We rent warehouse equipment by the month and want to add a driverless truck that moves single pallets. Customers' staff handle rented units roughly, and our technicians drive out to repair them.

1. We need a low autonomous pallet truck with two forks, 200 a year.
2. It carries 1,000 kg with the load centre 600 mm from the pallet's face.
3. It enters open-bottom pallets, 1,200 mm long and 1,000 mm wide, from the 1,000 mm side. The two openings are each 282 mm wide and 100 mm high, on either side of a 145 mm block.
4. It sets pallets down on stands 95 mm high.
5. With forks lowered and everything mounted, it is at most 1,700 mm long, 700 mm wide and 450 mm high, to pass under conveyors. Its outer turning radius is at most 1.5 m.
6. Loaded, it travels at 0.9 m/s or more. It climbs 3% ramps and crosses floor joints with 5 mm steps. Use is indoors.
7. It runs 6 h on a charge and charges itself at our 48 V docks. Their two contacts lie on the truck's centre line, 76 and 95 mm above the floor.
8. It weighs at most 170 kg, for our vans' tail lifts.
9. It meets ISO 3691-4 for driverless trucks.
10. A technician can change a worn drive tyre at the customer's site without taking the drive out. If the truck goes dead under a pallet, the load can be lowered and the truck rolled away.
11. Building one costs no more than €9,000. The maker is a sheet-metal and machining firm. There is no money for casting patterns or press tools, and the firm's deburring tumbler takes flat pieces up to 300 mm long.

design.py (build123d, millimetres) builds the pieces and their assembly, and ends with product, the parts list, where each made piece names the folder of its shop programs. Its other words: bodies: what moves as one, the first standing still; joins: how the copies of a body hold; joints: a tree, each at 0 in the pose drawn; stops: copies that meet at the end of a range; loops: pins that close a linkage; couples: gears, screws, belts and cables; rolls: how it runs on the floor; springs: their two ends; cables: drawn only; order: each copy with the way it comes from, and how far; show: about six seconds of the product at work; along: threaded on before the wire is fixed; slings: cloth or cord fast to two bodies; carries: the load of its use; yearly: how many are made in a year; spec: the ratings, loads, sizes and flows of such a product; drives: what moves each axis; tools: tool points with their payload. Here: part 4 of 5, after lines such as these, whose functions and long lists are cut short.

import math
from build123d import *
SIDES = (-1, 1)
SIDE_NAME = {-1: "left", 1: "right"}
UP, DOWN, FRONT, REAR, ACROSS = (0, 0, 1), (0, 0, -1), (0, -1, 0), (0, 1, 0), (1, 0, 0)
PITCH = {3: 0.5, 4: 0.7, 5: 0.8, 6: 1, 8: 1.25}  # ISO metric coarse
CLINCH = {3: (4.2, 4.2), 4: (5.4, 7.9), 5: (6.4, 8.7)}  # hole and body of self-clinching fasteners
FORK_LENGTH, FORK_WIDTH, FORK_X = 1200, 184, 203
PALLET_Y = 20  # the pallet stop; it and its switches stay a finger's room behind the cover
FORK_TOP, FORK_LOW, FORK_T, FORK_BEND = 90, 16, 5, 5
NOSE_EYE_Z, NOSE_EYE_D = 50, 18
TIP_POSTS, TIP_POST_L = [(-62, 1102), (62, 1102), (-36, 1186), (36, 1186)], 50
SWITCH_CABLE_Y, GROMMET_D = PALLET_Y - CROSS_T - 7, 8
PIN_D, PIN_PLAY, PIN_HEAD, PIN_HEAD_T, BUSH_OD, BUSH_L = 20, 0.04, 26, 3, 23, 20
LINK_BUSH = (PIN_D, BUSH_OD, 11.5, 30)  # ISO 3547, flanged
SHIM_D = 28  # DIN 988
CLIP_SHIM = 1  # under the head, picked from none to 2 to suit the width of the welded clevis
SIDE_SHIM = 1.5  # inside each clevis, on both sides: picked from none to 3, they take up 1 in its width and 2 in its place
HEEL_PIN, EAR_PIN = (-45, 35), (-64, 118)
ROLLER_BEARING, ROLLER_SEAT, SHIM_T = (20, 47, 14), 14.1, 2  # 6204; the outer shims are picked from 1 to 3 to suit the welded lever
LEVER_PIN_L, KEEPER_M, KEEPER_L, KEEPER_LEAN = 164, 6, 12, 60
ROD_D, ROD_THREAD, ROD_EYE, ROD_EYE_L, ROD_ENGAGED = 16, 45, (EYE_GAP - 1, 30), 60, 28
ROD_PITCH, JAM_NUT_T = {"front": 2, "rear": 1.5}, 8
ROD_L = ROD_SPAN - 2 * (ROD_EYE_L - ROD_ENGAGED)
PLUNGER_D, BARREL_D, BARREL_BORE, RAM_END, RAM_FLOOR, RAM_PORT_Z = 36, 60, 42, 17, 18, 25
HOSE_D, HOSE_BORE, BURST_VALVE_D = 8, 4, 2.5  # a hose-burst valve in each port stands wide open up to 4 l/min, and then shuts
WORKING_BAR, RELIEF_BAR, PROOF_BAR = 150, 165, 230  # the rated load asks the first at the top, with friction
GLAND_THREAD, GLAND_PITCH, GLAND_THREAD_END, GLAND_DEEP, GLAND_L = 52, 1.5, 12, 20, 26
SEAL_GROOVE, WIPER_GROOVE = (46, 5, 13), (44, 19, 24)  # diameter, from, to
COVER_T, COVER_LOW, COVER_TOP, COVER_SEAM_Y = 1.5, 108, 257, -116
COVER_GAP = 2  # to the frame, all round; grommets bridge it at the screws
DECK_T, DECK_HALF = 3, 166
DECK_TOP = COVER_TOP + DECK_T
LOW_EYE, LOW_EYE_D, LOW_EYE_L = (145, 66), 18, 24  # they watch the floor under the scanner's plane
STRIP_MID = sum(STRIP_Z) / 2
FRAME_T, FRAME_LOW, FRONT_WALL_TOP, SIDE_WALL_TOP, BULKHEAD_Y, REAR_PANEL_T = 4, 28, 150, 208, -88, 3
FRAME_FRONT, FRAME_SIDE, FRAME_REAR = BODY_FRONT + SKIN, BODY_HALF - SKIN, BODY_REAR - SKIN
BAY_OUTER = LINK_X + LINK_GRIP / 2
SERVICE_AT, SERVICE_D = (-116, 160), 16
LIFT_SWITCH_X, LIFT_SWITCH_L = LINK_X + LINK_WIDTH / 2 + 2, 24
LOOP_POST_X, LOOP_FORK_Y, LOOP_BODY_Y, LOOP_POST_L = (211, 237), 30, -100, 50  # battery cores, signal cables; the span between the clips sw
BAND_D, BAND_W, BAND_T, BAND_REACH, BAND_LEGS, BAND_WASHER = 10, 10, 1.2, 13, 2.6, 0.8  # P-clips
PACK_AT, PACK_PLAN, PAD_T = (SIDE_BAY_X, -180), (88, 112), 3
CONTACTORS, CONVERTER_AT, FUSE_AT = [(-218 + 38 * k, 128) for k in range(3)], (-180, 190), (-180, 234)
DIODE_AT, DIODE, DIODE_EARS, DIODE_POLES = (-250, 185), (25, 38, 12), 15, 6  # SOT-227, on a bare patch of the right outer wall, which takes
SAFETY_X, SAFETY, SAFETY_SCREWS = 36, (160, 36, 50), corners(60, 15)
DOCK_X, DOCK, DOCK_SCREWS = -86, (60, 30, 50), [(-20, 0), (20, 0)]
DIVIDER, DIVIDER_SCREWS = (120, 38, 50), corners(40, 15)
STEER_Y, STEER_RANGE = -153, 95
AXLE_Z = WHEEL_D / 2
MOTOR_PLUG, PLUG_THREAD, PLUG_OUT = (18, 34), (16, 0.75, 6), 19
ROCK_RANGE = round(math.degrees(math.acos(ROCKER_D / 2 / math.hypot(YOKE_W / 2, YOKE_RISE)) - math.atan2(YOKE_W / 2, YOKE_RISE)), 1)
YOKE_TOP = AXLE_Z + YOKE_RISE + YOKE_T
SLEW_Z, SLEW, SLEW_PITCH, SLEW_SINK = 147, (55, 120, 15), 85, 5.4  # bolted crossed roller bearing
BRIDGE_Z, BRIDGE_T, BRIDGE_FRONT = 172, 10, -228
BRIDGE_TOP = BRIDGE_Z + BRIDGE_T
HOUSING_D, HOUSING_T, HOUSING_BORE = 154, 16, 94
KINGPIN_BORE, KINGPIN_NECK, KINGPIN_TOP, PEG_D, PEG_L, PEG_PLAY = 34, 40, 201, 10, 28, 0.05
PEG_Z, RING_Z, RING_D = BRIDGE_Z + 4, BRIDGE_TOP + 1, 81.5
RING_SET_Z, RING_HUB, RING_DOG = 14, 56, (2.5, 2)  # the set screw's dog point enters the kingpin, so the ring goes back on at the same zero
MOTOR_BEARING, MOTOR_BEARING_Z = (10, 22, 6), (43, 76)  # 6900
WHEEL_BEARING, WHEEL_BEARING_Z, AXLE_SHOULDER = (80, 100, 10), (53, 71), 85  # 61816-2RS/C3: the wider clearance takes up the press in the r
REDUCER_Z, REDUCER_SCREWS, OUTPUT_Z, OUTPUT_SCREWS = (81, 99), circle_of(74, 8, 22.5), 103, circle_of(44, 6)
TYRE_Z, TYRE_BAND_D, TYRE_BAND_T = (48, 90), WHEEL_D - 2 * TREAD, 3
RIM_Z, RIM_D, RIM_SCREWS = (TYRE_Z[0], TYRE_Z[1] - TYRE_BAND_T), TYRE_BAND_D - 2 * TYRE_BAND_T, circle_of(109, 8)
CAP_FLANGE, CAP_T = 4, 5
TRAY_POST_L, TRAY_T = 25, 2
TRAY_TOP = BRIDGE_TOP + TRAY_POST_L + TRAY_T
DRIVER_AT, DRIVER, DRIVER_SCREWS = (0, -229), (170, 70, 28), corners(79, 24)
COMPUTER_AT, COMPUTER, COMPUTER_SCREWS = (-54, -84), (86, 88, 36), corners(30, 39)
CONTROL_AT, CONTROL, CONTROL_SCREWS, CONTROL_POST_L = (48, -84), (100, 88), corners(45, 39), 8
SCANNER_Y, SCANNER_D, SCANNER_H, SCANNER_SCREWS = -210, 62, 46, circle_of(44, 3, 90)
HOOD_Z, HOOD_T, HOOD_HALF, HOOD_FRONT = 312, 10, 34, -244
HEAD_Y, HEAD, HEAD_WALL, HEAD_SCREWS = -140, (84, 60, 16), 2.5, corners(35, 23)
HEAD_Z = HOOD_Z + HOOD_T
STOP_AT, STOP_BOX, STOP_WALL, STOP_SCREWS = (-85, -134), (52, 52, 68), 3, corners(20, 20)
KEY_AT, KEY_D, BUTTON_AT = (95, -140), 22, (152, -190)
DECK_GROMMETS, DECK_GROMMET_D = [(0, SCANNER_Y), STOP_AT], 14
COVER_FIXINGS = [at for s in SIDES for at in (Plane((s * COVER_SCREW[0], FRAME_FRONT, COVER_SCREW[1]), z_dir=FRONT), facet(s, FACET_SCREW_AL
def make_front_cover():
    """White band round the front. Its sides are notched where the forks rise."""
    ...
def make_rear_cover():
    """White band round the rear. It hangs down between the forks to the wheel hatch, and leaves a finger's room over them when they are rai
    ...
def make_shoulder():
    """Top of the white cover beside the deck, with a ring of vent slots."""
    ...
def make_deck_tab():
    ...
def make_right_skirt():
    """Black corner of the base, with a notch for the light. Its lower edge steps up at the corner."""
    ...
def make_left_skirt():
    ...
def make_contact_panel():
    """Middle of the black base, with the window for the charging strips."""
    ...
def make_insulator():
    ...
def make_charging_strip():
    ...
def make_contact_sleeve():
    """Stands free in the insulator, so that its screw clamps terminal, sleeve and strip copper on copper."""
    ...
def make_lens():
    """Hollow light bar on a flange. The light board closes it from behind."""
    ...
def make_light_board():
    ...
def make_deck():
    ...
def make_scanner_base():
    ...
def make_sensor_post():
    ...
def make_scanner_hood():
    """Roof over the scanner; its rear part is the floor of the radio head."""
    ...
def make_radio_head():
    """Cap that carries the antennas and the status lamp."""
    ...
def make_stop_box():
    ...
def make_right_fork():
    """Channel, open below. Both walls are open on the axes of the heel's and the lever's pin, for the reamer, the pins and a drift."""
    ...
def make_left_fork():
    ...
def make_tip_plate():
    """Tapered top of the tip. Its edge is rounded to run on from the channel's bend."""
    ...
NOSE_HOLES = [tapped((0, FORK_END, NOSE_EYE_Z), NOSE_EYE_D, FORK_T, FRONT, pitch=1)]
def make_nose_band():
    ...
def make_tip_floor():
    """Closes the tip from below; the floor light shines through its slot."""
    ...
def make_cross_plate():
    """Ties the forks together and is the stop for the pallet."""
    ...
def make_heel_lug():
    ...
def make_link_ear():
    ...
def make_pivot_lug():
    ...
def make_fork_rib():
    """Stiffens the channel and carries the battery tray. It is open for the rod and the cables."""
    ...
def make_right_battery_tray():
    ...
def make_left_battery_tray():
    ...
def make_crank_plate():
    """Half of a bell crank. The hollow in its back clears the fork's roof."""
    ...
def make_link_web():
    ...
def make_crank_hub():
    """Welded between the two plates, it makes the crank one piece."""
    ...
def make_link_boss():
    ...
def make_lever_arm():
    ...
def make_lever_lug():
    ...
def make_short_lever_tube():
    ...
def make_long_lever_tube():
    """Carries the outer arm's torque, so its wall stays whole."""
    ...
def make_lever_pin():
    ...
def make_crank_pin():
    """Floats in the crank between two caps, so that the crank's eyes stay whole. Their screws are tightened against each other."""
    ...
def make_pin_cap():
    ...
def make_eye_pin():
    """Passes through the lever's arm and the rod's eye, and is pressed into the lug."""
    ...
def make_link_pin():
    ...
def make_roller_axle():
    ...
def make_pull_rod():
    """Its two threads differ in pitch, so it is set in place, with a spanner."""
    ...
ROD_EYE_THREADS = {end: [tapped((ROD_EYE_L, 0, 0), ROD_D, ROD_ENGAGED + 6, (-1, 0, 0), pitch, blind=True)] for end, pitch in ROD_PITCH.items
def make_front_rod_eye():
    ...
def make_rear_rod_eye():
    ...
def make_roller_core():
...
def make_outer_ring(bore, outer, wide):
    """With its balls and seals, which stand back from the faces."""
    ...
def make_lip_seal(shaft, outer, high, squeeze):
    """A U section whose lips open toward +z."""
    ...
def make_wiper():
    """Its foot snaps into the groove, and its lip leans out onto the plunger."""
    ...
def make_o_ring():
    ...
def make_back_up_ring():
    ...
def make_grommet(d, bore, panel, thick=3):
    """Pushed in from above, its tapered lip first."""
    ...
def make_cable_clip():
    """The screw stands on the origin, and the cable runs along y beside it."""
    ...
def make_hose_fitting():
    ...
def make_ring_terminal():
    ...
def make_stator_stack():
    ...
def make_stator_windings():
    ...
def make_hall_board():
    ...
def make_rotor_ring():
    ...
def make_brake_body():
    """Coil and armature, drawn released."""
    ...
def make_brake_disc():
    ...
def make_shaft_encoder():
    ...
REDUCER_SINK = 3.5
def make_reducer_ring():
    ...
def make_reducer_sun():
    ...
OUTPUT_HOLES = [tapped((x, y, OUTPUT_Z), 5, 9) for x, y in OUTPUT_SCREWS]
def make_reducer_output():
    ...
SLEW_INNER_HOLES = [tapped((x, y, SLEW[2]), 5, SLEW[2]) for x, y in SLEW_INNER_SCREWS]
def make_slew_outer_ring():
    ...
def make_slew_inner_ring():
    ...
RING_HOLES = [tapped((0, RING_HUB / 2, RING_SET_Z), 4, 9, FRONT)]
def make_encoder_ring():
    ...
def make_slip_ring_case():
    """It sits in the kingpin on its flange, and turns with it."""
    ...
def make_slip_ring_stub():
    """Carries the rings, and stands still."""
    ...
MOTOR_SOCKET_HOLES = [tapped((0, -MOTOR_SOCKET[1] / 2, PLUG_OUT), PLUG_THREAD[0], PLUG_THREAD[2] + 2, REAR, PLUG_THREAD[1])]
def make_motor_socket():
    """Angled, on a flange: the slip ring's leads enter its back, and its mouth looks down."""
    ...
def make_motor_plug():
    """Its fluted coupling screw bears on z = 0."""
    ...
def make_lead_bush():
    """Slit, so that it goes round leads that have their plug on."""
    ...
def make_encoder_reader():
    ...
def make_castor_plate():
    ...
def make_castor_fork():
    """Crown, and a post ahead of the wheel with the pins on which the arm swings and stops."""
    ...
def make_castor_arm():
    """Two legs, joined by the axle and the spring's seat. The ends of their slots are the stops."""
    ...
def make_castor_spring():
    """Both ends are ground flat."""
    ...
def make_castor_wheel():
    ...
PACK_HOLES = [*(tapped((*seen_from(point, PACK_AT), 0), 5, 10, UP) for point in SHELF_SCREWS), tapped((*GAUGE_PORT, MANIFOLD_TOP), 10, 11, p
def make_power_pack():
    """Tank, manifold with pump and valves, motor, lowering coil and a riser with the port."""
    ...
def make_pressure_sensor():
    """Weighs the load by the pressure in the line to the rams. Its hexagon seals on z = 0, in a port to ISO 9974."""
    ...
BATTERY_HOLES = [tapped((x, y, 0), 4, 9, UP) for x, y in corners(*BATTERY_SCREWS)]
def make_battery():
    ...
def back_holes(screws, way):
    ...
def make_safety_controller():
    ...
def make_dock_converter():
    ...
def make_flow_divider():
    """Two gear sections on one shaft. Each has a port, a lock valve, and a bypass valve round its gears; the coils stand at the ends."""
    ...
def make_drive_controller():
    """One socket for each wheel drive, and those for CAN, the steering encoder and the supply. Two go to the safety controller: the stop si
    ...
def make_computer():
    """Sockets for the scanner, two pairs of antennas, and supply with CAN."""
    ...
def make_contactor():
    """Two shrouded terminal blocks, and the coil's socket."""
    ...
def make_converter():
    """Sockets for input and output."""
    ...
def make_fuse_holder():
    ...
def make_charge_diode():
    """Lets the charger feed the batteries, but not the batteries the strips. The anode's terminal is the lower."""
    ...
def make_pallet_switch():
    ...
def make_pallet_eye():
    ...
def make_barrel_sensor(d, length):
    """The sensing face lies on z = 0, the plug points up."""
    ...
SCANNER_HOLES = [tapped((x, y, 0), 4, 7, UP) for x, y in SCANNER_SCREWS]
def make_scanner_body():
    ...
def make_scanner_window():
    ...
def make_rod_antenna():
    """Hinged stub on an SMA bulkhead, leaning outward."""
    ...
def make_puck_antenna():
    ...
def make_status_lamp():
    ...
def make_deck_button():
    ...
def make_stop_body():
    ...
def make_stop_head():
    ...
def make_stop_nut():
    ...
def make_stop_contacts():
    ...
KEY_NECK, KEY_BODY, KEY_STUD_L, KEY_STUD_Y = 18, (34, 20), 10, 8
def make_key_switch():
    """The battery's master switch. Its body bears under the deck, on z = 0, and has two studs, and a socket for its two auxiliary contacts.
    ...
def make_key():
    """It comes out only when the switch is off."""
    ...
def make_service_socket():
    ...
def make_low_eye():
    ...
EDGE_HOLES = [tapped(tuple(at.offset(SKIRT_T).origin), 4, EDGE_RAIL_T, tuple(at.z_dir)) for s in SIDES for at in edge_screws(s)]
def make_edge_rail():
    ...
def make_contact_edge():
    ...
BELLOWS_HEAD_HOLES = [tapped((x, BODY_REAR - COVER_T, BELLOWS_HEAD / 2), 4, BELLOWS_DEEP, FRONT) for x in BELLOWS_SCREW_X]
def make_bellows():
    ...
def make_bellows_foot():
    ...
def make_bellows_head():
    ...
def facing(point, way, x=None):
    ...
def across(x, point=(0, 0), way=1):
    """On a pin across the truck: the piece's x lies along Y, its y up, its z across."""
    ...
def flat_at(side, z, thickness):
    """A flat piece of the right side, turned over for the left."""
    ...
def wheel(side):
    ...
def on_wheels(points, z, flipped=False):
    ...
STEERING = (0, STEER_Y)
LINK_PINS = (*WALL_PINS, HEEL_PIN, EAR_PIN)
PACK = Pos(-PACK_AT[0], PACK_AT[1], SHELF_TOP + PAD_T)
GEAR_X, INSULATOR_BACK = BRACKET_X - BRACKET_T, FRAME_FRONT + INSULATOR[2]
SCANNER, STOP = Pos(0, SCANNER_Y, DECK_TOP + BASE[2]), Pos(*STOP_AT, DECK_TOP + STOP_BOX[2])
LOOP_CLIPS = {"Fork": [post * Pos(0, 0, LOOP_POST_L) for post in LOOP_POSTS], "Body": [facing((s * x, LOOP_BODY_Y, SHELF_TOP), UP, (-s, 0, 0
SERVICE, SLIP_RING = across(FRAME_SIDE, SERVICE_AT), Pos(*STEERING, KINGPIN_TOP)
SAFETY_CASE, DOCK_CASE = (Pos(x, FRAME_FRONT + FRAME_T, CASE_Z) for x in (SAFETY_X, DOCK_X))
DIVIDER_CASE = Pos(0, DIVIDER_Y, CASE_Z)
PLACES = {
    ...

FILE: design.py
    "Reducer screw": on_wheels(REDUCER_SCREWS, REDUCER_Z[1] - REDUCER_SINK),
    "Output screw": on_wheels(OUTPUT_SCREWS, OUTPUT_Z + CAP_T),
    "Rim screw": on_wheels(RIM_SCREWS, TYRE_Z[1] + CAP_FLANGE),
}

# Screws in metal, set screws and ram glands are set with medium threadlocker; the fork lock screws are not, nor the terminal screws, which have spring washers.
SCREWS = {
    "Cover screw": ("ISO7380", 4, 10), "Skirt screw": ("ISO10642", 4, 8), "Panel screw": ("ISO10642", 4, 8), "Insulator screw": ("ISO7380", 3, 8),
    "Strip screw": ("ISO7380", 4, 10), "Light screw": ("ISO7380", 3, 8), "Deck screw": ("ISO10642", 4, 10), "Base screw": ("ISO4762", 5, 10),
    "Scanner screw": ("ISO10642", 4, 10), "Post screw": ("ISO4762", 5, 12), "Hood screw": ("ISO10642", 5, 20), "Tip screw": ("ISO10642", 4, 10),
    "Eye screw": ("ISO4762", 4, 8), "Switch screw": ("ISO7380", 4, 16), "Battery screw": ("ISO10642", 4, 10), "Battery tray screw": ("ISO10642", 4, 10),
    "Castor screw": ("ISO7380", 6, 10), "Pack screw": ("ISO4762", 5, 20), "Bracket screw": ("ISO4762", 5, 16), "Gear screw": ("ISO7380", 4, 8),
    "Tray screw": ("ISO7380", 5, 10), "Unit screw": ("ISO7380", 4, 8), "Board screw": ("ISO7380", 3, 8), "Housing screw": ("ISO4762", 8, 25),
    "Outer ring screw": ("ISO4762", 5, 16), "Inner ring screw": ("ISO10642", 5, 30), "Reader screw": ("ISO4762", 3, 12), "Trunnion screw": ("ISO4762", 5, 12),
    "Flange screw": ("ISO10642", 5, 16), "Shield screw": ("ISO10642", 3, 10), "Brake screw": ("ISO4762", 4, 35), "Reducer screw": ("ISO4762", 3, 20),
    "Output screw": ("ISO10642", 5, 12), "Rim screw": ("ISO7380", 4, 16), "Rear cover screw": ("ISO7380", 4, 12), "Fork clip screw": ("ISO7380", 4, 10), "Body clip screw": ("ISO7380", 4, 10),
    "Terminal screw": ("ISO7380", 4, 12), "Edge screw": ("ISO7380", 4, 8), "Case screw": ("ISO10642", 4, 10), "Keeper screw": ("ISO4762", KEEPER_M, KEEPER_L),
    "Bellows foot screw": ("ISO7380", 4, 6), "Bellows head screw": ("ISO7380", 4, 10), "Corner screw": ("ISO7380", 4, 8), "Pin cap screw": ("ISO10642", 5, 12),
    "Hatch screw": ("ISO7380", 4, 10), "Diode screw": ("ISO4762", 4, 8), "Socket screw": ("ISO4762", 4, 10),
    "Fork lock screw": ("ISO4762", 8, 20),
}
CLINCH_NUTS = {"Rear cover nut": (4, "Rear panel-1"), "Hatch nut": (4, "Rear panel-1"), "Base nut": (5, "Deck-1"), "Bracket nut": (5, "Power bracket-1"),
               "Gear nut": (4, "Power bracket-1"), "Unit nut": (4, "Electronics tray-1")}


def copies(name, piece=None):
    piece = piece or make_screw(*SCREWS[name])
    return [place * piece for place in PLACES[name]]


if __name__ == "__main__":
    assembly = Compound(children=[
        Pos() * make_front_wall(),  # Front wall-1
        Pos() * make_left_side_wall(),  # Left side wall-1
        Pos() * make_right_side_wall(),  # Right side wall-1
        *copies("Inner wall", make_inner_wall()),  # Inner wall
        *copies("Outer wall", make_outer_wall()),  # Outer wall
        Pos(*STEERING, BRIDGE_Z) * make_bridge(),  # Bridge-1
        Pos() * make_rear_panel(),  # Rear panel-1
        facing((0, FRAME_REAR + REAR_PANEL_T, 0), FRONT, (1, 0, 0)) * make_wheel_hatch(),  # Wheel hatch-1
        *copies("Shelf", make_shelf()),  # Shelf
        *copies("Cheek", make_cheek()),  # Cheek
        Pos() * make_front_cover(),  # Front cover-1
        Pos() * make_rear_cover(),  # Rear cover-1
        *copies("Shoulder", make_shoulder()),  # Shoulder
        *copies("Deck tab", make_deck_tab()),  # Deck tab
        *copies("Cover grommet", make_grommet(GROMMET_D, 4.2, COVER_T, COVER_GAP)),  # Cover grommet
        *copies("Bellows", make_bellows()),  # Bellows
        *copies("Bellows foot", make_bellows_foot()),  # Bellows foot
        *copies("Bellows head", make_bellows_head()),  # Bellows head
        Pos() * make_left_skirt(),  # Left skirt-1
        Pos() * make_right_skirt(),  # Right skirt-1
        facing((0, FRAME_FRONT, 0), FRONT, (1, 0, 0)) * make_contact_panel(),  # Contact panel-1
        Pos() * make_edge_rail(),  # Edge rail-1
        Pos() * make_contact_edge(),  # Contact edge-1
        *copies("Low eye", make_low_eye()),  # Low eye
        *copies("Side eye", make_low_eye()),  # Side eye
        facing((0, INSULATOR_BACK, STRIP_MID), FRONT, (1, 0, 0)) * make_insulator(),  # Insulator-1
        *copies("Charging strip", make_charging_strip()),  # Charging strip
        *copies("Ring terminal", make_ring_terminal()),  # Ring terminal
        *copies("Contact sleeve", make_contact_sleeve()),  # Contact sleeve
        *copies("Terminal washer", make_ring(4.1, 7.6, 0.9)),  # Terminal washer
        *copies("Strip washer", make_ring(4.3, 9, 0.8)),  # Strip washer
        *copies("Lens", make_lens()),  # Lens
        *copies("Light board", make_light_board()),  # Light board
        Pos(0, 0, COVER_TOP) * make_deck(),  # Deck-1
        Pos(0, SCANNER_Y, DECK_TOP) * make_scanner_base(),  # Scanner base-1
        SCANNER * make_scanner_body(),  # Scanner body-1
        SCANNER * make_scanner_window(),  # Scanner window-1
        Pos(0, HEAD_Y, DECK_TOP) * make_sensor_post(),  # Sensor post-1
        Pos(0, HEAD_Y, HOOD_Z) * make_scanner_hood(),  # Scanner hood-1
        Pos(0, HEAD_Y, HEAD_Z) * make_radio_head(),  # Radio head-1
        *copies("Head screw", make_tapping_screw(19)),  # Head screw
        *copies("Rod antenna", make_rod_antenna()),  # Rod antenna
        *copies("Antenna nut", make_nut(6, 8, 2)),  # Antenna nut
        *copies("Puck antenna", make_puck_antenna()),  # Puck antenna
        *copies("Puck nut", make_nut(10, 13, 3)),  # Puck nut
        *copies("Status lamp", make_status_lamp()),  # Status lamp
        *copies("Lamp nut", make_nut(6, 8, 2)),  # Lamp nut
        Pos(*STOP_AT, DECK_TOP) * make_stop_box(),  # Stop box-1
        *copies("Stop box screw", make_tapping_screw(13)),  # Stop box screw
        STOP * make_stop_body(),  # Stop button body-1
        STOP * make_stop_head(),  # Stop button head-1
        STOP * Pos(0, 0, 2 - STOP_WALL) * make_stop_nut(),  # Stop nut-1
        STOP * make_stop_contacts(),  # Stop contacts-1
        *copies("Deck button", make_deck_button()),  # Deck button
        *copies("Button nut", make_nut(16, 19, 3)),  # Button nut
        *copies("Key switch", make_key_switch()),  # Key switch
        *copies("Key nut", make_nut(KEY_D, 27, 5)),  # Key nut
        *copies("Key", make_key()),  # Key
        *copies("Service socket", make_service_socket()),  # Service socket
        *copies("Service nut", make_nut(SERVICE_D, 19, 3)),  # Service nut
        Pos(-FORK_X, 0, 0) * make_left_fork(),  # Left fork-1
        Pos(FORK_X, 0, 0) * make_right_fork(),  # Right fork-1
        facing((0, PALLET_Y, 0), FRONT, (1, 0, 0)) * make_cross_plate(),  # Cross plate-1
        *copies("Tip plate", make_tip_plate()),  # Tip plate
        *copies("Nose band", make_nose_band()),  # Nose band
        *copies("Heel lug", make_heel_lug()),  # Heel lug
        *copies("Link ear", make_link_ear()),  # Link ear
        *copies("Pivot lug", make_pivot_lug()),  # Pivot lug
        *copies("Pivot bush", make_flanged_bush(*LINK_BUSH)),  # Pivot bush
        *copies("Fork rib", make_fork_rib()),  # Fork rib
        *copies("Tip floor", make_tip_floor()),  # Tip floor
        *copies("Tip post", make_standoff(4, 7, TIP_POST_L, 6)),  # Tip post
        *copies("Pallet eye", make_pallet_eye()),  # Pallet eye
        *copies("Nose eye", make_barrel_sensor(NOSE_EYE_D, 36)),  # Nose eye
        *copies("Nose eye nut", make_nut(NOSE_EYE_D, 24, 4)),  # Nose eye nut
        *copies("Pallet switch", make_pallet_switch()),  # Pallet switch
        *copies("Grommet", make_grommet(GROMMET_D, 3.2, FORK_T)),  # Grommet
        *copies("Deck grommet", make_grommet(DECK_GROMMET_D, 10, DECK_T)),  # Deck grommet
        *copies("Fork clip post", make_standoff(4, 7, LOOP_POST_L, FORK_T)),  # Fork clip post
        *copies("Fork cable clip", make_cable_clip()),  # Fork cable clip
        *copies("Body cable clip", make_cable_clip()),  # Body cable clip
        *copies("Fork clip washer", make_ring(4.3, 9, BAND_WASHER)),  # Fork clip washer
        *copies("Body clip washer", make_ring(4.3, 9, BAND_WASHER)),  # Body clip washer
        Pos(-FORK_X, 0, FORK_LOW) * make_left_battery_tray(),  # Left battery tray-1
        Pos(FORK_X, 0, FORK_LOW) * make_right_battery_tray(),  # Right battery tray-1
        *copies("Battery", make_battery()),  # Battery
        *copies("Crank plate", make_crank_plate()),  # Crank plate
        *copies("Crank hub", make_crank_hub()),  # Crank hub
        *copies("Crank bush", make_flanged_bush(*LINK_BUSH)),  # Crank bush
        *copies("Crank pin", make_crank_pin()),  # Crank pin
        *copies("Pin cap", make_pin_cap()),  # Pin cap
        *copies("Link web", make_link_web()),  # Link web
        *copies("Link boss", make_link_boss()),  # Link boss
        *copies("Link bush", make_flanged_bush(*LINK_BUSH)),  # Link bush
        *copies("Link pin", make_link_pin()),  # Link pin
        *copies("Link shim", make_ring(PIN_D + 0.1, SHIM_D, CLIP_SHIM)),  # Link shim
        *copies("Side shim", make_ring(PIN_D + 0.1, SHIM_D, SIDE_SHIM)),  # Side shim
        *copies("Link clip", make_circlip()),  # Link clip
        *copies("Pull rod", make_pull_rod()),  # Pull rod
        *copies("Front rod eye", make_front_rod_eye()),  # Front rod eye
        *copies("Rear rod eye", make_rear_rod_eye()),  # Rear rod eye
        *copies("Eye bush", make_plain_bush()),  # Eye bush
        *copies("Front jam nut", make_nut(ROD_D, 24, JAM_NUT_T)),  # Front jam nut
        *copies("Rear jam nut", make_nut(ROD_D, 24, JAM_NUT_T)),  # Rear jam nut
        *copies("Lever arm", make_lever_arm()),  # Lever arm
        *copies("Lever lug", make_lever_lug()),  # Lever lug
        *copies("Short lever tube", make_short_lever_tube()),  # Short lever tube
        *copies("Long lever tube", make_long_lever_tube()),  # Long lever tube
        *copies("Eye pin", make_eye_pin()),  # Eye pin
        *copies("Lever pin", make_lever_pin()),  # Lever pin
        *copies("Lever shim", make_ring(PIN_D + 0.1, SHIM_D, SIDE_SHIM)),  # Lever shim
        *copies("Roller axle", make_roller_axle()),  # Roller axle
        *copies("Axle shim", make_ring(PIN_D + 0.1, SHIM_D, CLIP_SHIM)),  # Axle shim
        *copies("Axle clip", make_circlip()),  # Axle clip
        *copies("Roller core", make_roller_core()),  # Roller core
        *copies("Roller tread", make_roller_tread()),  # Roller tread
        *copies("Roller bearing inner ring", make_inner_ring(*ROLLER_BEARING)),  # Roller bearing inner ring
        *copies("Roller bearing outer ring", make_outer_ring(*ROLLER_BEARING)),  # Roller bearing outer ring
        *copies("Roller shim", make_ring(PIN_D + 0.1, SHIM_D, SHIM_T)),  # Roller shim
        *copies("Ram barrel", make_ram_barrel()),  # Ram barrel
        *copies("Ram gland", make_ram_gland()),  # Ram gland
        *copies("Plunger", make_plunger()),  # Plunger
        *copies("Rod seal", make_lip_seal(PLUNGER_D - PIN_PLAY, SEAL_GROOVE[0], 7, 0.6)),  # Rod seal
        *copies("Wiper", make_wiper()),  # Wiper
        *copies("Gland O-ring", make_o_ring()),  # Gland O-ring
        *copies("Back-up ring", make_back_up_ring()),  # Back-up ring
        *copies("Barrel bush", make_plain_bush()),  # Barrel bush
        *copies("Plunger bush", make_plain_bush()),  # Plunger bush
        *copies("Hose fitting", make_hose_fitting()),  # Hose fitting
        flat_at(-1, SHELF_TOP, PAD_T) * make_pack_pad(),  # Pack pad-1
        PACK * make_power_pack(),  # Power pack-1
        *copies("Pressure sensor", make_pressure_sensor()),  # Pressure sensor
        DIVIDER_CASE * make_flow_divider(),  # Flow divider-1
        *copies("Lift switch", make_barrel_sensor(8, LIFT_SWITCH_L)),  # Lift switch
        *copies("Lift switch nut", make_nut(8, 13, 4)),  # Lift switch nut
        *copies("Castor plate", make_castor_plate()),  # Castor plate
        *copies("Castor fork", make_castor_fork()),  # Castor fork
        *copies("Castor arm", make_castor_arm()),  # Castor arm
        *copies("Castor spring", make_castor_spring()),  # Castor spring
        *copies("Castor wheel", make_castor_wheel()),  # Castor wheel
        Pos() * make_power_bracket(),  # Power bracket-1
        *copies("Contactor", make_contactor()),  # Contactor
        across(GEAR_X, CONVERTER_AT, -1) * make_converter(),  # Converter-1
        across(GEAR_X, FUSE_AT, -1) * make_fuse_holder(),  # Fuse holder-1
        across(BAY_OUTER, DIODE_AT) * make_charge_diode(),  # Charge diode-1
        SAFETY_CASE * make_safety_controller(),  # Safety controller-1
        DOCK_CASE * make_dock_converter(),  # Dock converter-1
        *copies("Tray post", make_standoff(5, 8, TRAY_POST_L, 8)),  # Tray post
        Pos(0, 0, TRAY_TOP - TRAY_T) * make_electronics_tray(),  # Electronics tray-1
        Pos(*DRIVER_AT, TRAY_TOP) * make_drive_controller(),  # Drive controller-1
        Pos(*COMPUTER_AT, TRAY_TOP) * make_computer(),  # Computer-1
        *copies("Board post", make_ring(3, CLINCH[3][1], TRAY_T + CONTROL_POST_L)),  # Board post
        *copies("Unit nut", make_clinch_nut(4)),  # Unit nut
        *copies("Gear nut", make_clinch_nut(4)),  # Gear nut
        *copies("Bracket nut", make_clinch_nut(5)),  # Bracket nut
        *copies("Base nut", make_clinch_nut(5)),  # Base nut
        *copies("Rear cover nut", make_clinch_nut(4)),  # Rear cover nut
        *copies("Hatch nut", make_clinch_nut(4)),  # Hatch nut
        Pos(*CONTROL_AT, TRAY_TOP + CONTROL_POST_L) * make_control_board(),  # Control board-1

        Pos(*STEERING, BRIDGE_Z - HOUSING_T) * make_bearing_housing(),  # Bearing housing-1
        *copies("Housing dowel", make_dowel(6, 24)),  # Housing dowel
        Pos(*STEERING, SLEW_Z) * make_slew_outer_ring(),  # Slew outer ring-1
        Pos(*STEERING, SLEW_Z) * make_slew_inner_ring(),  # Slew inner ring-1
        Pos(*STEERING, YOKE_TOP) * make_kingpin(),  # Kingpin-1
        facing((0, STEER_Y + KINGPIN_BORE / 2, PEG_Z), REAR) * make_dowel(PEG_D, PEG_L),  # Stop peg-1
        SLIP_RING * make_slip_ring_case(),  # Slip ring case-1
        SLIP_RING * make_slip_ring_stub(),  # Slip ring stub-1
        facing((0, STEER_Y - (KINGPIN_BORE - 0.05) / 2 - 10, PEG_Z), FRONT) * make_set_screw(4, 10),  # Slip ring set screw-1
        Pos(*STEERING, RING_Z) * make_encoder_ring(),  # Encoder ring-1
        facing((0, STEER_Y + RING_HUB / 2, RING_Z + RING_SET_Z), REAR) * make_dog_screw(4, 10),  # Ring set screw-1
        Pos(*STEERING, BRIDGE_TOP) * make_encoder_reader(),  # Encoder reader-1
        Pos(*STEERING, AXLE_Z) * make_yoke(),  # Yoke-1
        *copies("Trunnion", make_trunnion()),  # Trunnion
        *copies("Trunnion bush", make_flanged_bush(*TRUNNION_BUSH)),  # Trunnion bush
        wheel(1) * make_rocker(),  # Rocker-1
        *copies("Lead bush", make_lead_bush()),  # Lead bush
        *copies("Motor socket", make_motor_socket()),  # Motor socket
        *copies("Motor plug", make_motor_plug()),  # Motor plug
        *copies("Motor housing", make_motor_housing()),  # Motor housing
        *copies("Stator stack", make_stator_stack()),  # Stator stack
        *copies("Stator windings", make_stator_windings()),  # Stator windings
        *copies("Hall board", make_hall_board()),  # Hall board
        *copies("Rotor shaft", make_rotor_shaft()),  # Rotor shaft
        *copies("Rotor ring", make_rotor_ring()),  # Rotor ring
        *copies("Motor bearing inner ring", make_inner_ring(*MOTOR_BEARING)),  # Motor bearing inner ring
        *copies("Motor bearing outer ring", make_outer_ring(*MOTOR_BEARING)),  # Motor bearing outer ring
        *copies("End shield", make_end_shield()),  # End shield
        *copies("Brake body", make_brake_body()),  # Brake body
        *copies("Brake disc", make_brake_disc()),  # Brake disc
        *copies("Encoder magnet", make_dowel(6, 3)),  # Encoder magnet
        *copies("Shaft encoder", make_shaft_encoder()),  # Shaft encoder
        *copies("Reducer ring", make_reducer_ring()),  # Reducer ring
        *copies("Reducer sun", make_reducer_sun()),  # Reducer sun
        *copies("Reducer output", make_reducer_output()),  # Reducer output
        *copies("Wheel bearing inner ring", make_inner_ring(*WHEEL_BEARING)),  # Wheel bearing inner ring
        *copies("Wheel bearing outer ring", make_outer_ring(*WHEEL_BEARING)),  # Wheel bearing outer ring
        *copies("Wheel spacer", make_wheel_spacer()),  # Wheel spacer
        *copies("Wheel rim", make_wheel_rim()),  # Wheel rim
        *copies("Tyre band", make_tyre_band()),  # Tyre band
        *copies("Tyre", make_tyre()),  # Tyre
        *copies("Hub cap", make_hub_cap()),  # Hub cap
        *copies("Cover screw"),  # Cover screw
        *copies("Corner screw"),  # Corner screw
        *copies("Skirt screw"),  # Skirt screw
        *copies("Panel screw"),  # Panel screw
        *copies("Insulator screw"),  # Insulator screw
        *copies("Strip screw"),  # Strip screw
        *copies("Light screw"),  # Light screw
        *copies("Deck screw"),  # Deck screw
        *copies("Base screw"),  # Base screw
        *copies("Scanner screw"),  # Scanner screw
        *copies("Post screw"),  # Post screw
        *copies("Hood screw"),  # Hood screw
        *copies("Tip screw"),  # Tip screw
        *copies("Eye screw"),  # Eye screw
        *copies("Switch screw"),  # Switch screw
        *copies("Battery screw"),  # Battery screw
        *copies("Battery tray screw"),  # Battery tray screw
        *copies("Castor screw"),  # Castor screw
        *copies("Pack screw"),  # Pack screw
        *copies("Bracket screw"),  # Bracket screw
        *copies("Gear screw"),  # Gear screw
        *copies("Tray screw"),  # Tray screw
        *copies("Unit screw"),  # Unit screw
        *copies("Board screw"),  # Board screw
        *copies("Housing screw"),  # Housing screw
        *copies("Outer ring screw"),  # Outer ring screw
        *copies("Inner ring screw"),  # Inner ring screw
        *copies("Reader screw"),  # Reader screw
        *copies("Trunnion screw"),  # Trunnion screw
        *copies("Flange screw"),  # Flange screw
        *copies("Shield screw"),  # Shield screw
        *copies("Brake screw"),  # Brake screw
        *copies("Reducer screw"),  # Reducer screw
        *copies("Output screw"),  # Output screw
        *copies("Rim screw"),  # Rim screw
        *copies("Rear cover screw"),  # Rear cover screw
        *copies("Fork clip screw"),  # Fork clip screw
        *copies("Body clip screw"),  # Body clip screw
        *copies("Terminal screw"),  # Terminal screw
        *copies("Edge screw"),  # Edge screw
        *copies("Case screw"),  # Case screw
        *copies("Keeper screw"),  # Keeper screw
        *copies("Bellows foot screw"),  # Bellows foot screw
        *copies("Bellows head screw"),  # Bellows head screw
        *copies("Pin cap screw"),  # Pin cap screw
        *copies("Hatch screw"),  # Hatch screw
        *copies("Diode screw"),  # Diode screw
        *copies("Socket screw"),  # Socket screw
        *copies("Fork lock screw"),  # Fork lock screw
    ])


# ---------------------------------------------------------------- the product

def every(*names):
    return [f"{name}-{k + 1}" for name in names for k in range(len(PLACES.get(name, [0])))]


def of(side, *names):
    """The copies of one side."""
    lists = [every(name) for name in names]
    return [copy for both in lists for copy in (both[:len(both) // 2] if side < 0 else both[len(both) // 2:])]


def one(side, name, k=0):
    return of(side, name)[k]


def side_shims(side, *pins):
    return [one(side, "Side shim", 2 * LINK_PINS.index(pin) + k) for pin in pins for k in range(2)]


def handed(side, name):
    return f"{SIDE_NAME[side].capitalize()} {name}-1"


def made(name, material, finish, **more):
    return {name: {"folder": name.lower().replace(" ", "_"), "material": material, "finish": finish, **more}}


def bought(name, what, material=None, finish=None, grams=None, **more):
    given = {"material": material, "finish": finish, "grams": grams}
    return {name: {"bought": what, **{key: value for key, value in given.items() if value}, **more}}


def thread(male, d, pitch, start, end):
    return {"male": male, "d": d, "pitch": pitch, "from": [0, 0, start], "to": [0, 0, end]}


def threads_of(holes):
    return [{"male": False, "d": h["tap"], "pitch": h["pitch"], "from": list(h["at"]), "to": list(Vector(h["at"]) + Vector(h["along"]) * h["tap_depth"])} for h in holes if "tap" in h]


def with_nut(name, nut, what, material, finish, grams, d, pitch, span, nut_high):
    return bought(name, what, material, finish, grams, threads=[thread(True, d, pitch, *span)]) | bought(nut, f"panel nut M{d}x{pitch}", "brass", "nickel", round(d * nut_high / 24, 1), threads=[thread(False, d, pitch, 0, nut_high)])


def standoff(name, m, length, stud, grams):
    return bought(name, f"hexagon standoff M{m} x {length}, male-female", "steel", "zinc steel", grams, threads=[thread(True, m, PITCH[m], 0, -stud), thread(False, m, PITCH[m], length, length - 2 * m)])


S235, S355, SHEET, PIN_STEEL = "mild steel S235", "structural steel S355", "steel DC01", "case-hardening steel 16MnCr5"
ALLOY, ALLOY_SHEET, LINED = "aluminium 6061-T6", "aluminium 5052-H32", "mild steel strip with sintered bronze and PTFE lining"
BLACK, WHITE, FORK_GREY = "#17191d paint", "#f1f1ed paint", "#34373a paint"
MOTOR = "frameless torque motor 70 x 18, bore 40, 48 V, 1.25 N m at 4200 rpm, 14 A, Hall sensors"
BRAKE = "spring-applied brake 2 N m, 24 V 15 W, bore 10, 76 x 30"
REDUCER = "flat two-stage planetary reducer 30:1, 85 x 22, 40 N m, 100 N m peak, flange output"
SLEW_BEARING = "bolted crossed roller bearing 55 x 120 x 15, static 29.5 kN"
THIN_BEARING = "thin section bearing 80 x 100 x 10, radial, sealed, clearance C3, 15 kN"
STEER_ENCODER = "magnetic encoder ring and reader 81, bore 40, absolute 18 bit"
SPRUNG_CASTOR = "sprung swivel castor, top plate 58 x 58, 50 x 22 polyurethane, 10 mm travel at 120 to 210 N, 120 kg on its stop"
LASER_SCANNER = "navigation laser scanner 270 degrees, 25 m, two field outputs, 24 V 4 W"
SLIP_RING_UNIT = "capsule slip ring 34 x 70, 6 ways of 20 A (40 A peak) and 18 of 2 A, with leads"
CONTACT_EDGE = "safety contact edge 20 x 16 on an aluminium rail, 550 long, 8k2 terminated"
BELLOWS = "flat concertina bellows 210 x 10, 22 to 146 high, coated fabric glued to two end frames"
MASTER_SWITCH = "battery master switch 60 V 100 A, M22 neck, with removable key and two auxiliary make contacts of 3 A"
STOP_BUTTON = "emergency stop button 16 mm, 30 mm head, twist release, 2 NC"

PIECES = {}
for entry in [
    *(made(name, S235, BLACK) for name in ("Front wall", "Left side wall", "Right side wall", "Rear panel", "Wheel hatch", "Left skirt", "Right skirt", "Contact panel", "Deck", "Shelf", "Cheek")),
    *(made(name, S355, BLACK) for name in ("Inner wall", "Outer wall", "Bridge", "Link web", "Link boss", "Lever arm", "Lever lug", "Short lever tube", "Long lever tube", "Crank plate", "Crank hub")),
    *(made(name, SHEET, WHITE) for name in ("Front cover", "Rear cover", "Shoulder", "Deck tab")),
    *(made(name, S235, FORK_GREY) for name in ("Left fork", "Right fork", "Tip plate", "Tip floor", "Left battery tray", "Right battery tray")),
    *(made(name, S355, FORK_GREY) for name in ("Cross plate", "Heel lug", "Link ear", "Pivot lug", "Fork rib")),
    *(made(name, S355, "zinc steel") for name in ("Bearing housing", "Yoke")),
    *(made(name, PIN_STEEL, "blackened steel") for name in ("Link pin", "Lever pin", "Roller axle")),
    *(made(name, "alloy steel 42CrMo4", "blackened steel") for name in ("Crank pin", "Eye pin")),
    *(made(name, "steel C45", "blackened steel") for name in ("Kingpin", "Trunnion", "End shield", "Rotor shaft", "Hub cap", "Pin cap")),
    *(made(name, S235, "blackened steel") for name in ("Roller core", "Wheel rim", "Tyre band", "Wheel spacer")),
    *(made(name, ALLOY, "aluminium") for name in ("Rocker", "Motor housing")),
    *(made(name, ALLOY, BLACK) for name in ("Scanner base", "Sensor post", "Scanner hood")),
    *(made(name, ALLOY_SHEET, "aluminium") for name in ("Electronics tray", "Power bracket")),
    *(made(name, "PA12", "black plastic") for name in ("Radio head", "Stop box")),
    *(made(name, "TPU", "#d9741a plastic") for name in ("Tyre", "Roller tread")),
    *(made(name, "FR4", "green") for name in ("Control board", "Light board")),
    made("Nose band", S235, FORK_GREY, threads=threads_of(NOSE_HOLES)),
    made("Pull rod", S355, "zinc steel", threads=[thread(True, ROD_D, ROD_PITCH["front"], 0, ROD_THREAD), thread(True, ROD_D, ROD_PITCH["rear"], ROD_L - ROD_THREAD, ROD_L)]),
    *(made(f"{end.capitalize()} rod eye", S355, "zinc steel", threads=threads_of(holes)) for end, holes in ROD_EYE_THREADS.items()),
    made("Ram barrel", S355, "blackened steel", threads=[thread(False, GLAND_THREAD, GLAND_PITCH, *BARREL_THREAD), *threads_of(BARREL_HOLES)]),
    made("Ram gland", "phosphor bronze", "bronze", threads=[thread(True, GLAND_THREAD, GLAND_PITCH, 0, GLAND_THREAD_END)]),
    made("Plunger", "alloy steel 42CrMo4", "chrome"),
    made("Lens", "resin", "#c4ceff plastic"),
    made("Insulator", "phenolic laminate", "#4a1c14 plastic"),
    made("Charging strip", "copper", "copper"), made("Contact sleeve", "copper", "tin"),
    made("Pack pad", "rubber NBR", "black rubber"),
    *(bought(name, f"{standard} M{m}x{length}", finish="zinc steel" if name in ("Base screw", "Strip screw", "Terminal screw") else "blackened steel") for name, (standard, m, length) in SCREWS.items()),
    bought("Head screw", "TAPPING 2.9x19"), bought("Stop box screw", "TAPPING 2.9x13"), bought("Slip ring set screw", "ISO4026 M4x10"),
    bought("Ring set screw", "set screw with dog point M4 x 10, ISO 4028", "steel", "blackened steel", 0.6, threads=[thread(True, 4, PITCH[4], 0, -8)]),
    bought("Terminal washer", "spring lock washer M4, DIN 127 B, 4.1 x 7.6 x 0.9", "spring steel", "zinc steel", 0.2),
    *(bought(name, "ISO7089 M4") for name in ("Strip washer", "Fork clip washer", "Body clip washer")),
    bought("Front jam nut", "ISO4035 M16"), bought("Rear jam nut", "ISO4035 M16x1.5"), bought("Lift switch nut", "ISO4035 M8x1"),
    bought("Housing dowel", "ISO2338 6x24"), bought("Stop peg", "hardened dowel pin 10 m6 x 28, steel, ISO 8734", "hardened steel, 60 HRC", "ground steel", 17),
    bought("Gland O-ring", "ORING 50x2", "rubber NBR"), bought("Encoder magnet", "MAGNET 6x3"),
    bought("Back-up ring", "scarf-cut back-up ring 50 x 53.2 x 1.4", "PTFE", "white plastic", 0.8, flexible=True),
    *(bought(f"{name} bearing {ring} ring", f"BEARING {size}") for name, size in (("Roller", 6204), ("Motor", 6900)) for ring in ("inner", "outer")),
    bought("Wheel bearing inner ring", THIN_BEARING, "bearing steel", "ground steel", 65), bought("Wheel bearing outer ring", THIN_BEARING, "bearing steel", "ground steel", 90),
    *(bought(name, "flanged composite bush 20 x 23 x 11.5, flange 30", LINED, "bronze", 12) for name in ("Pivot bush", "Crank bush", "Link bush")),
    bought("Trunnion bush", "flanged composite bush 16 x 18 x 12, flange 24", LINED, "bronze", 6),
    *(bought(name, "wrapped composite bush 20 x 23 x 20", LINED, "bronze", 15) for name in ("Eye bush", "Barrel bush", "Plunger bush")),
    *(bought(name, "shaft circlip DIN 471 20 x 1.2, groove 19 x 1.3", "spring steel", "blackened steel", 1.3, flexible=True) for name in ("Link clip", "Axle clip")),
    *(bought(name, f"shim ring DIN 988 20 x 28 x {CLIP_SHIM}", "steel", "steel", 2.4) for name in ("Link shim", "Axle shim")),
    *(bought(name, f"shim ring DIN 988 20 x 28 x {SIDE_SHIM}", "steel", "steel", 3.5) for name in ("Side shim", "Lever shim")),
    bought("Roller shim", "shim ring DIN 988 20 x 28 x 2", "steel", "steel", 4.7),
    bought("Rod seal", "hydraulic rod seal 36 x 46 x 7, polyurethane u-cup, 400 bar", "polyurethane rubber, 93 Shore A", "blue", 4),
    bought("Wiper", "snap-in rod wiper 36 x 44 x 8, for a groove 5 wide, ISO 6195 A", "rubber NBR", "black rubber", 3),
    bought("Grommet", "rubber grommet for an 8 mm hole, 8 x 3.2, 5 mm panel", "rubber EPDM", "black rubber", 0.6),
    bought("Cover grommet", "rubber grommet for an 8 mm hole, 8 x 4.2, 1.5 mm panel", "rubber EPDM", "white rubber", 0.4),
    bought("Deck grommet", "push-in rubber grommet for a 14 mm hole, 14 x 10, 3 mm panel", "rubber EPDM", "black rubber", 1.3, flexible=True),
    bought("Hose fitting", f"hydraulic hose fitting M10x1 taper with a hose-burst valve of 4 l/min, DN{HOSE_BORE}, 300 bar", "steel", "zinc steel", 16, threads=[thread(True, 10, 1, 0, -7)]),
    bought("Ring terminal", "ring terminal M4, 6 mm2", "copper", "tin", 2),
    standoff("Tip post", 4, TIP_POST_L, 6, 18), standoff("Tray post", 5, TRAY_POST_L, 8, 10), bought("Board post", f"STANDOFF M3x{TRAY_T + CONTROL_POST_L}"),
    *(bought(name, f"CLINCH M{m}") for name, (m, _) in CLINCH_NUTS.items()),
    standoff("Fork clip post", 4, LOOP_POST_L, FORK_T, 18),
    *(bought(f"{end} cable clip", f"nylon P-clip {BAND_D} mm, 10 wide, M4, black", "PA6", "black plastic", 0.9, flexible=True) for end in LOOP_CLIPS),
    bought("Bellows", BELLOWS, "fabric", "black fabric", 35, flexible=True), bought("Bellows foot", BELLOWS, "aluminium", "black", 18),
    bought("Bellows head", BELLOWS, "aluminium", "black", 88, threads=threads_of(BELLOWS_HEAD_HOLES)),
    bought("Edge rail", CONTACT_EDGE, "aluminium", "black", 170, threads=threads_of(EDGE_HOLES)), bought("Contact edge", CONTACT_EDGE, "rubber EPDM", "black rubber", 80),
    *(bought(name, "ultrasonic safety sensor M18x1, wide lobe, switched fields to 2.5 m, 24 V", "PBT", "black plastic", 14, threads=[thread(True, LOW_EYE_D, 1, 0, -LOW_EYE_L)])
      for name in ("Low eye", "Side eye")),
    bought("Safety controller", "safety controller PL d, 24 V 5 W, with speed and direction monitor for three encoders, 20 inputs, CAN, field-select outputs, two relay outputs of 3 A and two timed outputs",
           "PBT", "yellow plastic", 360, threads=threads_of(back_holes(SAFETY_SCREWS, REAR))),
    bought("Dock converter", "isolated dc converter 48 V to 24 V, 60 W", "aluminium", "aluminium", 130, threads=threads_of(back_holes(DOCK_SCREWS, REAR))),
    bought("Flow divider", "two-section gear flow divider 0.25 ml, 300 bar, with end-of-stroke phasing valves, and two lock and two bypass valves of 24 V 6 W", "aluminium", "aluminium", 1350,
           threads=threads_of(back_holes(DIVIDER_SCREWS, FRONT))),
    bought("Slip ring case", SLIP_RING_UNIT, "aluminium", "aluminium", 75), bought("Slip ring stub", SLIP_RING_UNIT, "epoxy with gold-plated rings", "black plastic", 90),
    bought("Motor socket", "angled flange socket M16, keyed, 3 crimp contacts of 20 A and 9 of 2 A", "zinc", "nickel", 40, threads=threads_of(MOTOR_SOCKET_HOLES)),
    bought("Motor plug", "cable plug M16, keyed, 3 crimp contacts of 20 A and 9 of 2 A", "PA6", "black plastic", 18, threads=[thread(True, *PLUG_THREAD[:2], 0, -PLUG_THREAD[2])]),
    bought("Lead bush", "slit rubber cable bush for a 20 mm hole, bore 10", "rubber EPDM", "black rubber", 2.5),
    bought("Stator stack", MOTOR, "laminated silicon steel", "steel", 161), bought("Stator windings", MOTOR, "copper, potted", "copper", 110),
    bought("Hall board", MOTOR, "glass-epoxy board", "green", 3), bought("Rotor ring", MOTOR, "steel ring with neodymium magnets", "nickel", 113),
    bought("Brake body", BRAKE, "mild steel S235", "zinc steel", 590), bought("Brake disc", BRAKE, "steel hub, aluminium disc with linings", "black", 53),
    bought("Shaft encoder", "magnetic kit encoder 1000 pulses, 5 V, adhesive mount", "PBT", "black plastic", 8),
    bought("Reducer ring", REDUCER, "alloy steel", "blackened steel", 400), bought("Reducer sun", REDUCER, "alloy steel", "ground steel", 6),
    bought("Reducer output", REDUCER, "alloy steel", "ground steel", 330, threads=threads_of(OUTPUT_HOLES)),
    bought("Slew outer ring", SLEW_BEARING, "bearing steel", "ground steel", 631),
    bought("Slew inner ring", SLEW_BEARING, "bearing steel", "ground steel", 369, threads=threads_of(SLEW_INNER_HOLES)),
    bought("Encoder ring", STEER_ENCODER, "stainless steel", "steel", 380, threads=threads_of(RING_HOLES)), bought("Encoder reader", STEER_ENCODER, "zinc", "black", 40),
    bought("Castor plate", SPRUNG_CASTOR, "steel", "zinc steel", 140), bought("Castor fork", SPRUNG_CASTOR, "steel", "zinc steel", 150),
    bought("Castor arm", SPRUNG_CASTOR, "steel", "zinc steel", 95), bought("Castor spring", SPRUNG_CASTOR, "spring steel", "blackened steel", 33),
    bought("Castor wheel", SPRUNG_CASTOR, "polyurethane on a steel core", "#d9741a plastic", 130),
    bought("Power pack", f"hydraulic power pack 48 V 0.8 kW, gear pump 2 l/min, 0.3 l tank, relief sealed at {RELIEF_BAR} bar, check and 24 V flow-limited lowering valve", "aluminium", "dark grey paint", 4800,
           threads=threads_of(PACK_HOLES)),
    bought("Pressure sensor", "pressure sensor 0 to 250 bar, M10x1, 24 V, output 0 to 10 V", "stainless steel", "steel", 35, threads=[thread(True, 10, 1, 0, -8)]),
    bought("Battery", "lithium iron phosphate battery module 48 V 14 Ah, steel case, with 40 A fuse, protection board, thermistor and CAN", "steel", "#23508c paint", 6800, threads=threads_of(BATTERY_HOLES)),
    bought("Drive controller", "two-channel servo drive 48 V, 2 x 40 A peak, CAN, two-channel safe torque off, encoder and Hall signals looped through, two brake outputs with a release input", "aluminium", "black", 520),
    bought("Computer", "fanless navigation computer 24 V 18 W with inertial sensor, radio and CAN", "aluminium", "dark grey", 380),
    bought("Contactor", "sealed two-pole dc contactor 48 V 100 A with mirror contact, coil 24 V 2 W", "PBT", "black plastic", 190),
    bought("Converter", "isolated dc converter 48 V to 24 V, 150 W", "aluminium", "aluminium", 260),
    bought("Fuse holder", "covered two-pole distribution block with 58 V fuses of 40 A, 25 A and 5 A", "PBT", "red plastic", 60),
    bought("Charge diode", "Schottky blocking diode module 100 V 80 A, SOT-227, insulated base", "epoxy on a copper base", "black plastic", 30),
    bought("Pallet switch", "flat photoelectric proximity switch 24 V, PNP", "PBT", "blue plastic", 12),
    bought("Pallet eye", "flush capacitive proximity switch 30 mm, flange mount, 24 V, PNP", "PBT", "#e08a55 plastic", 25),
    bought("Lift switch", "inductive proximity switch M8x1, 3 mm range, 24 V, PNP", "stainless steel", "steel", 10, threads=[thread(True, 8, 1, 0, 20)]),
    with_nut("Nose eye", "Nose eye nut", "photoelectric distance sensor M18x1, 24 V", "PBT", "black plastic", 20, NOSE_EYE_D, 1, (0, 32), 4),
    bought("Scanner body", LASER_SCANNER, "aluminium", "black", 190, threads=threads_of(SCANNER_HOLES)), bought("Scanner window", LASER_SCANNER, "PC", "#4a0f14 plastic", 15),
    with_nut("Rod antenna", "Antenna nut", "hinged wireless antenna 2.4 and 5 GHz on an SMA bulkhead", "TPE", "black plastic", 14, 6, 0.75, (0, -8), 2),
    with_nut("Puck antenna", "Puck nut", "puck antenna 26 mm, 4G, M10 stud", "ABS", "black plastic", 16, 10, 1, (0, -8), 3),
    with_nut("Status lamp", "Lamp nut", "signal lamp 6 mm, LED 24 V", "brass", "black", 3, 6, 0.75, (0, -9), 2),
    with_nut("Deck button", "Button nut", "panel push button 16 mm, momentary, 3 A", "aluminium", "dark grey", 14, 16, 1, (0, -15), 3),
    with_nut("Service socket", "Service nut", "panel socket 16 mm, 5 poles, 5 A, with cap", "zinc", "black", 16, SERVICE_D, 1, (0, -12), 3),
    bought("Key switch", MASTER_SWITCH, "PA6", "black plastic", 70, threads=[thread(True, KEY_D, 1, 0, KEY_NECK)]), bought("Key", MASTER_SWITCH, "PA6", "black plastic", 7),
    bought("Key nut", MASTER_SWITCH, "PA6", "black plastic", 2, threads=[thread(False, KEY_D, 1, 0, 5)]),
    bought("Stop button body", STOP_BUTTON, "PA6", "#e8a023 plastic", 2, threads=[thread(True, 16, 1, -9.5, -0.5)]), bought("Stop button head", STOP_BUTTON, "PA6", "#c0201a plastic", 6),
    bought("Stop nut", STOP_BUTTON, "PA6", "grey plastic", 0.5, threads=[thread(False, 16, 1, -5.9, -2)]), bought("Stop contacts", STOP_BUTTON, "PA6", "grey plastic", 5),
]:
    PIECES |= entry

BODIES = {
    "body": ["Front wall-1"],
    "forks": [*every("Left fork", "Right fork", "Cross plate", "Tip plate", "Nose band", "Heel lug", "Link ear", "Pivot lug", "Pivot bush", "Fork rib", "Tip floor", "Tip post", "Tip screw",
                     "Pallet eye", "Eye screw", "Nose eye", "Nose eye nut", "Pallet switch", "Switch screw", "Grommet", "Fork clip post", "Fork cable clip", "Fork clip washer", "Fork clip screw",
                     "Left battery tray", "Right battery tray", "Battery", "Battery screw", "Battery tray screw", "Bellows", "Bellows foot", "Bellows foot screw"),
              *of(1, "Lens", "Light board", "Light screw"), *(copy for s in SIDES for name in ("Link pin", "Link shim", "Link clip") for copy in of(s, name)[len(WALL_PINS):]),
              *(copy for s in SIDES for copy in side_shims(s, HEEL_PIN, EAR_PIN))],
    "yoke": every("Slew inner ring", "Kingpin", "Stop peg", "Slip ring case", "Slip ring set screw", "Encoder ring", "Ring set screw", "Yoke", "Inner ring screw", "Trunnion", "Trunnion screw",
                  "Motor socket", "Socket screw", "Motor plug"),
    "rocker": every("Rocker", "Trunnion bush", "Motor housing", "Flange screw", "Stator stack", "Stator windings", "Hall board", "Motor bearing outer ring", "End shield", "Shield screw",
                    "Brake body", "Brake screw", "Shaft encoder", "Reducer ring", "Reducer screw", "Wheel bearing inner ring", "Wheel spacer", "Lead bush"),
}
JOINTS = [
    # No motor of its own turns it: the two wheels do, by running at different speeds, in a safety stop too
    {"name": "steering", "type": "hinge", "on": "body", "moves": "yoke", "at": [*STEERING, SLEW_Z], "axis": UP, "range": [-STEER_RANGE, STEER_RANGE]},
    {"name": "rocking", "type": "hinge", "on": "yoke", "moves": "rocker", "at": [*STEERING, AXLE_Z], "axis": REAR, "range": [-ROCK_RANGE, ROCK_RANGE]},  # follows an uneven floor
]
STOPS = [*({"joint": "steering", "at": k * STEER_RANGE, "between": ["Stop peg-1", "Bridge-1"]} for k in SIDES),
         *({"joint": "rocking", "at": k * ROCK_RANGE, "between": ["Rocker-1", "Yoke-1"]} for k in SIDES)]
JOINS = [
    *([a, b, "weld"] for a, b in (("Bridge-1", "Inner wall-1"), ("Bridge-1", "Inner wall-2"), ("Front cover-1", "Rear cover-1"))),  # MIG on the frames; TIG on the cover, whose seams are dressed round and whose free edges are brushed before coating
    *([clip, pin, "snap"] for clip, pin in zip(every("Link clip", "Axle clip"), every("Link pin", "Roller axle"))),
    *([nut, sheet, "press"] for name, (_, sheet) in CLINCH_NUTS.items() for nut in every(name)), *([post, "Electronics tray-1", "press"] for post in every("Board post")),
    *([grommet, "Deck-1", "snap"] for grommet in every("Deck grommet")),
    *([grommet, "Front cover-1" if k < len(COVER_FIXINGS) else "Rear cover-1", "snap"] for k, grommet in enumerate(every("Cover grommet"))),
    ["Stop peg-1", "Kingpin-1", "glue"],  # high-strength retaining compound
    # Dowels are m6 in holes reamed H7, with retaining compound
    *([dowel, "Bearing housing-1", "press"] for dowel in every("Housing dowel")), *([bush, "Rocker-1", "press"] for bush in every("Trunnion bush", "Lead bush")),
]
LOOPS, COUPLES, DRIVES, SPRINGS, WHEELS_ON_FLOOR = [], [], [], [], []
RAM_AREA, PUMP_LITRES = math.pi * PLUNGER_D ** 2 / 4, 2


def hinge(name, on, x, point, moves=None, **more):
    return {"name": name, "type": "hinge", "on": on, "moves": moves or name, "at": [x, *point], "axis": ACROSS, **more}
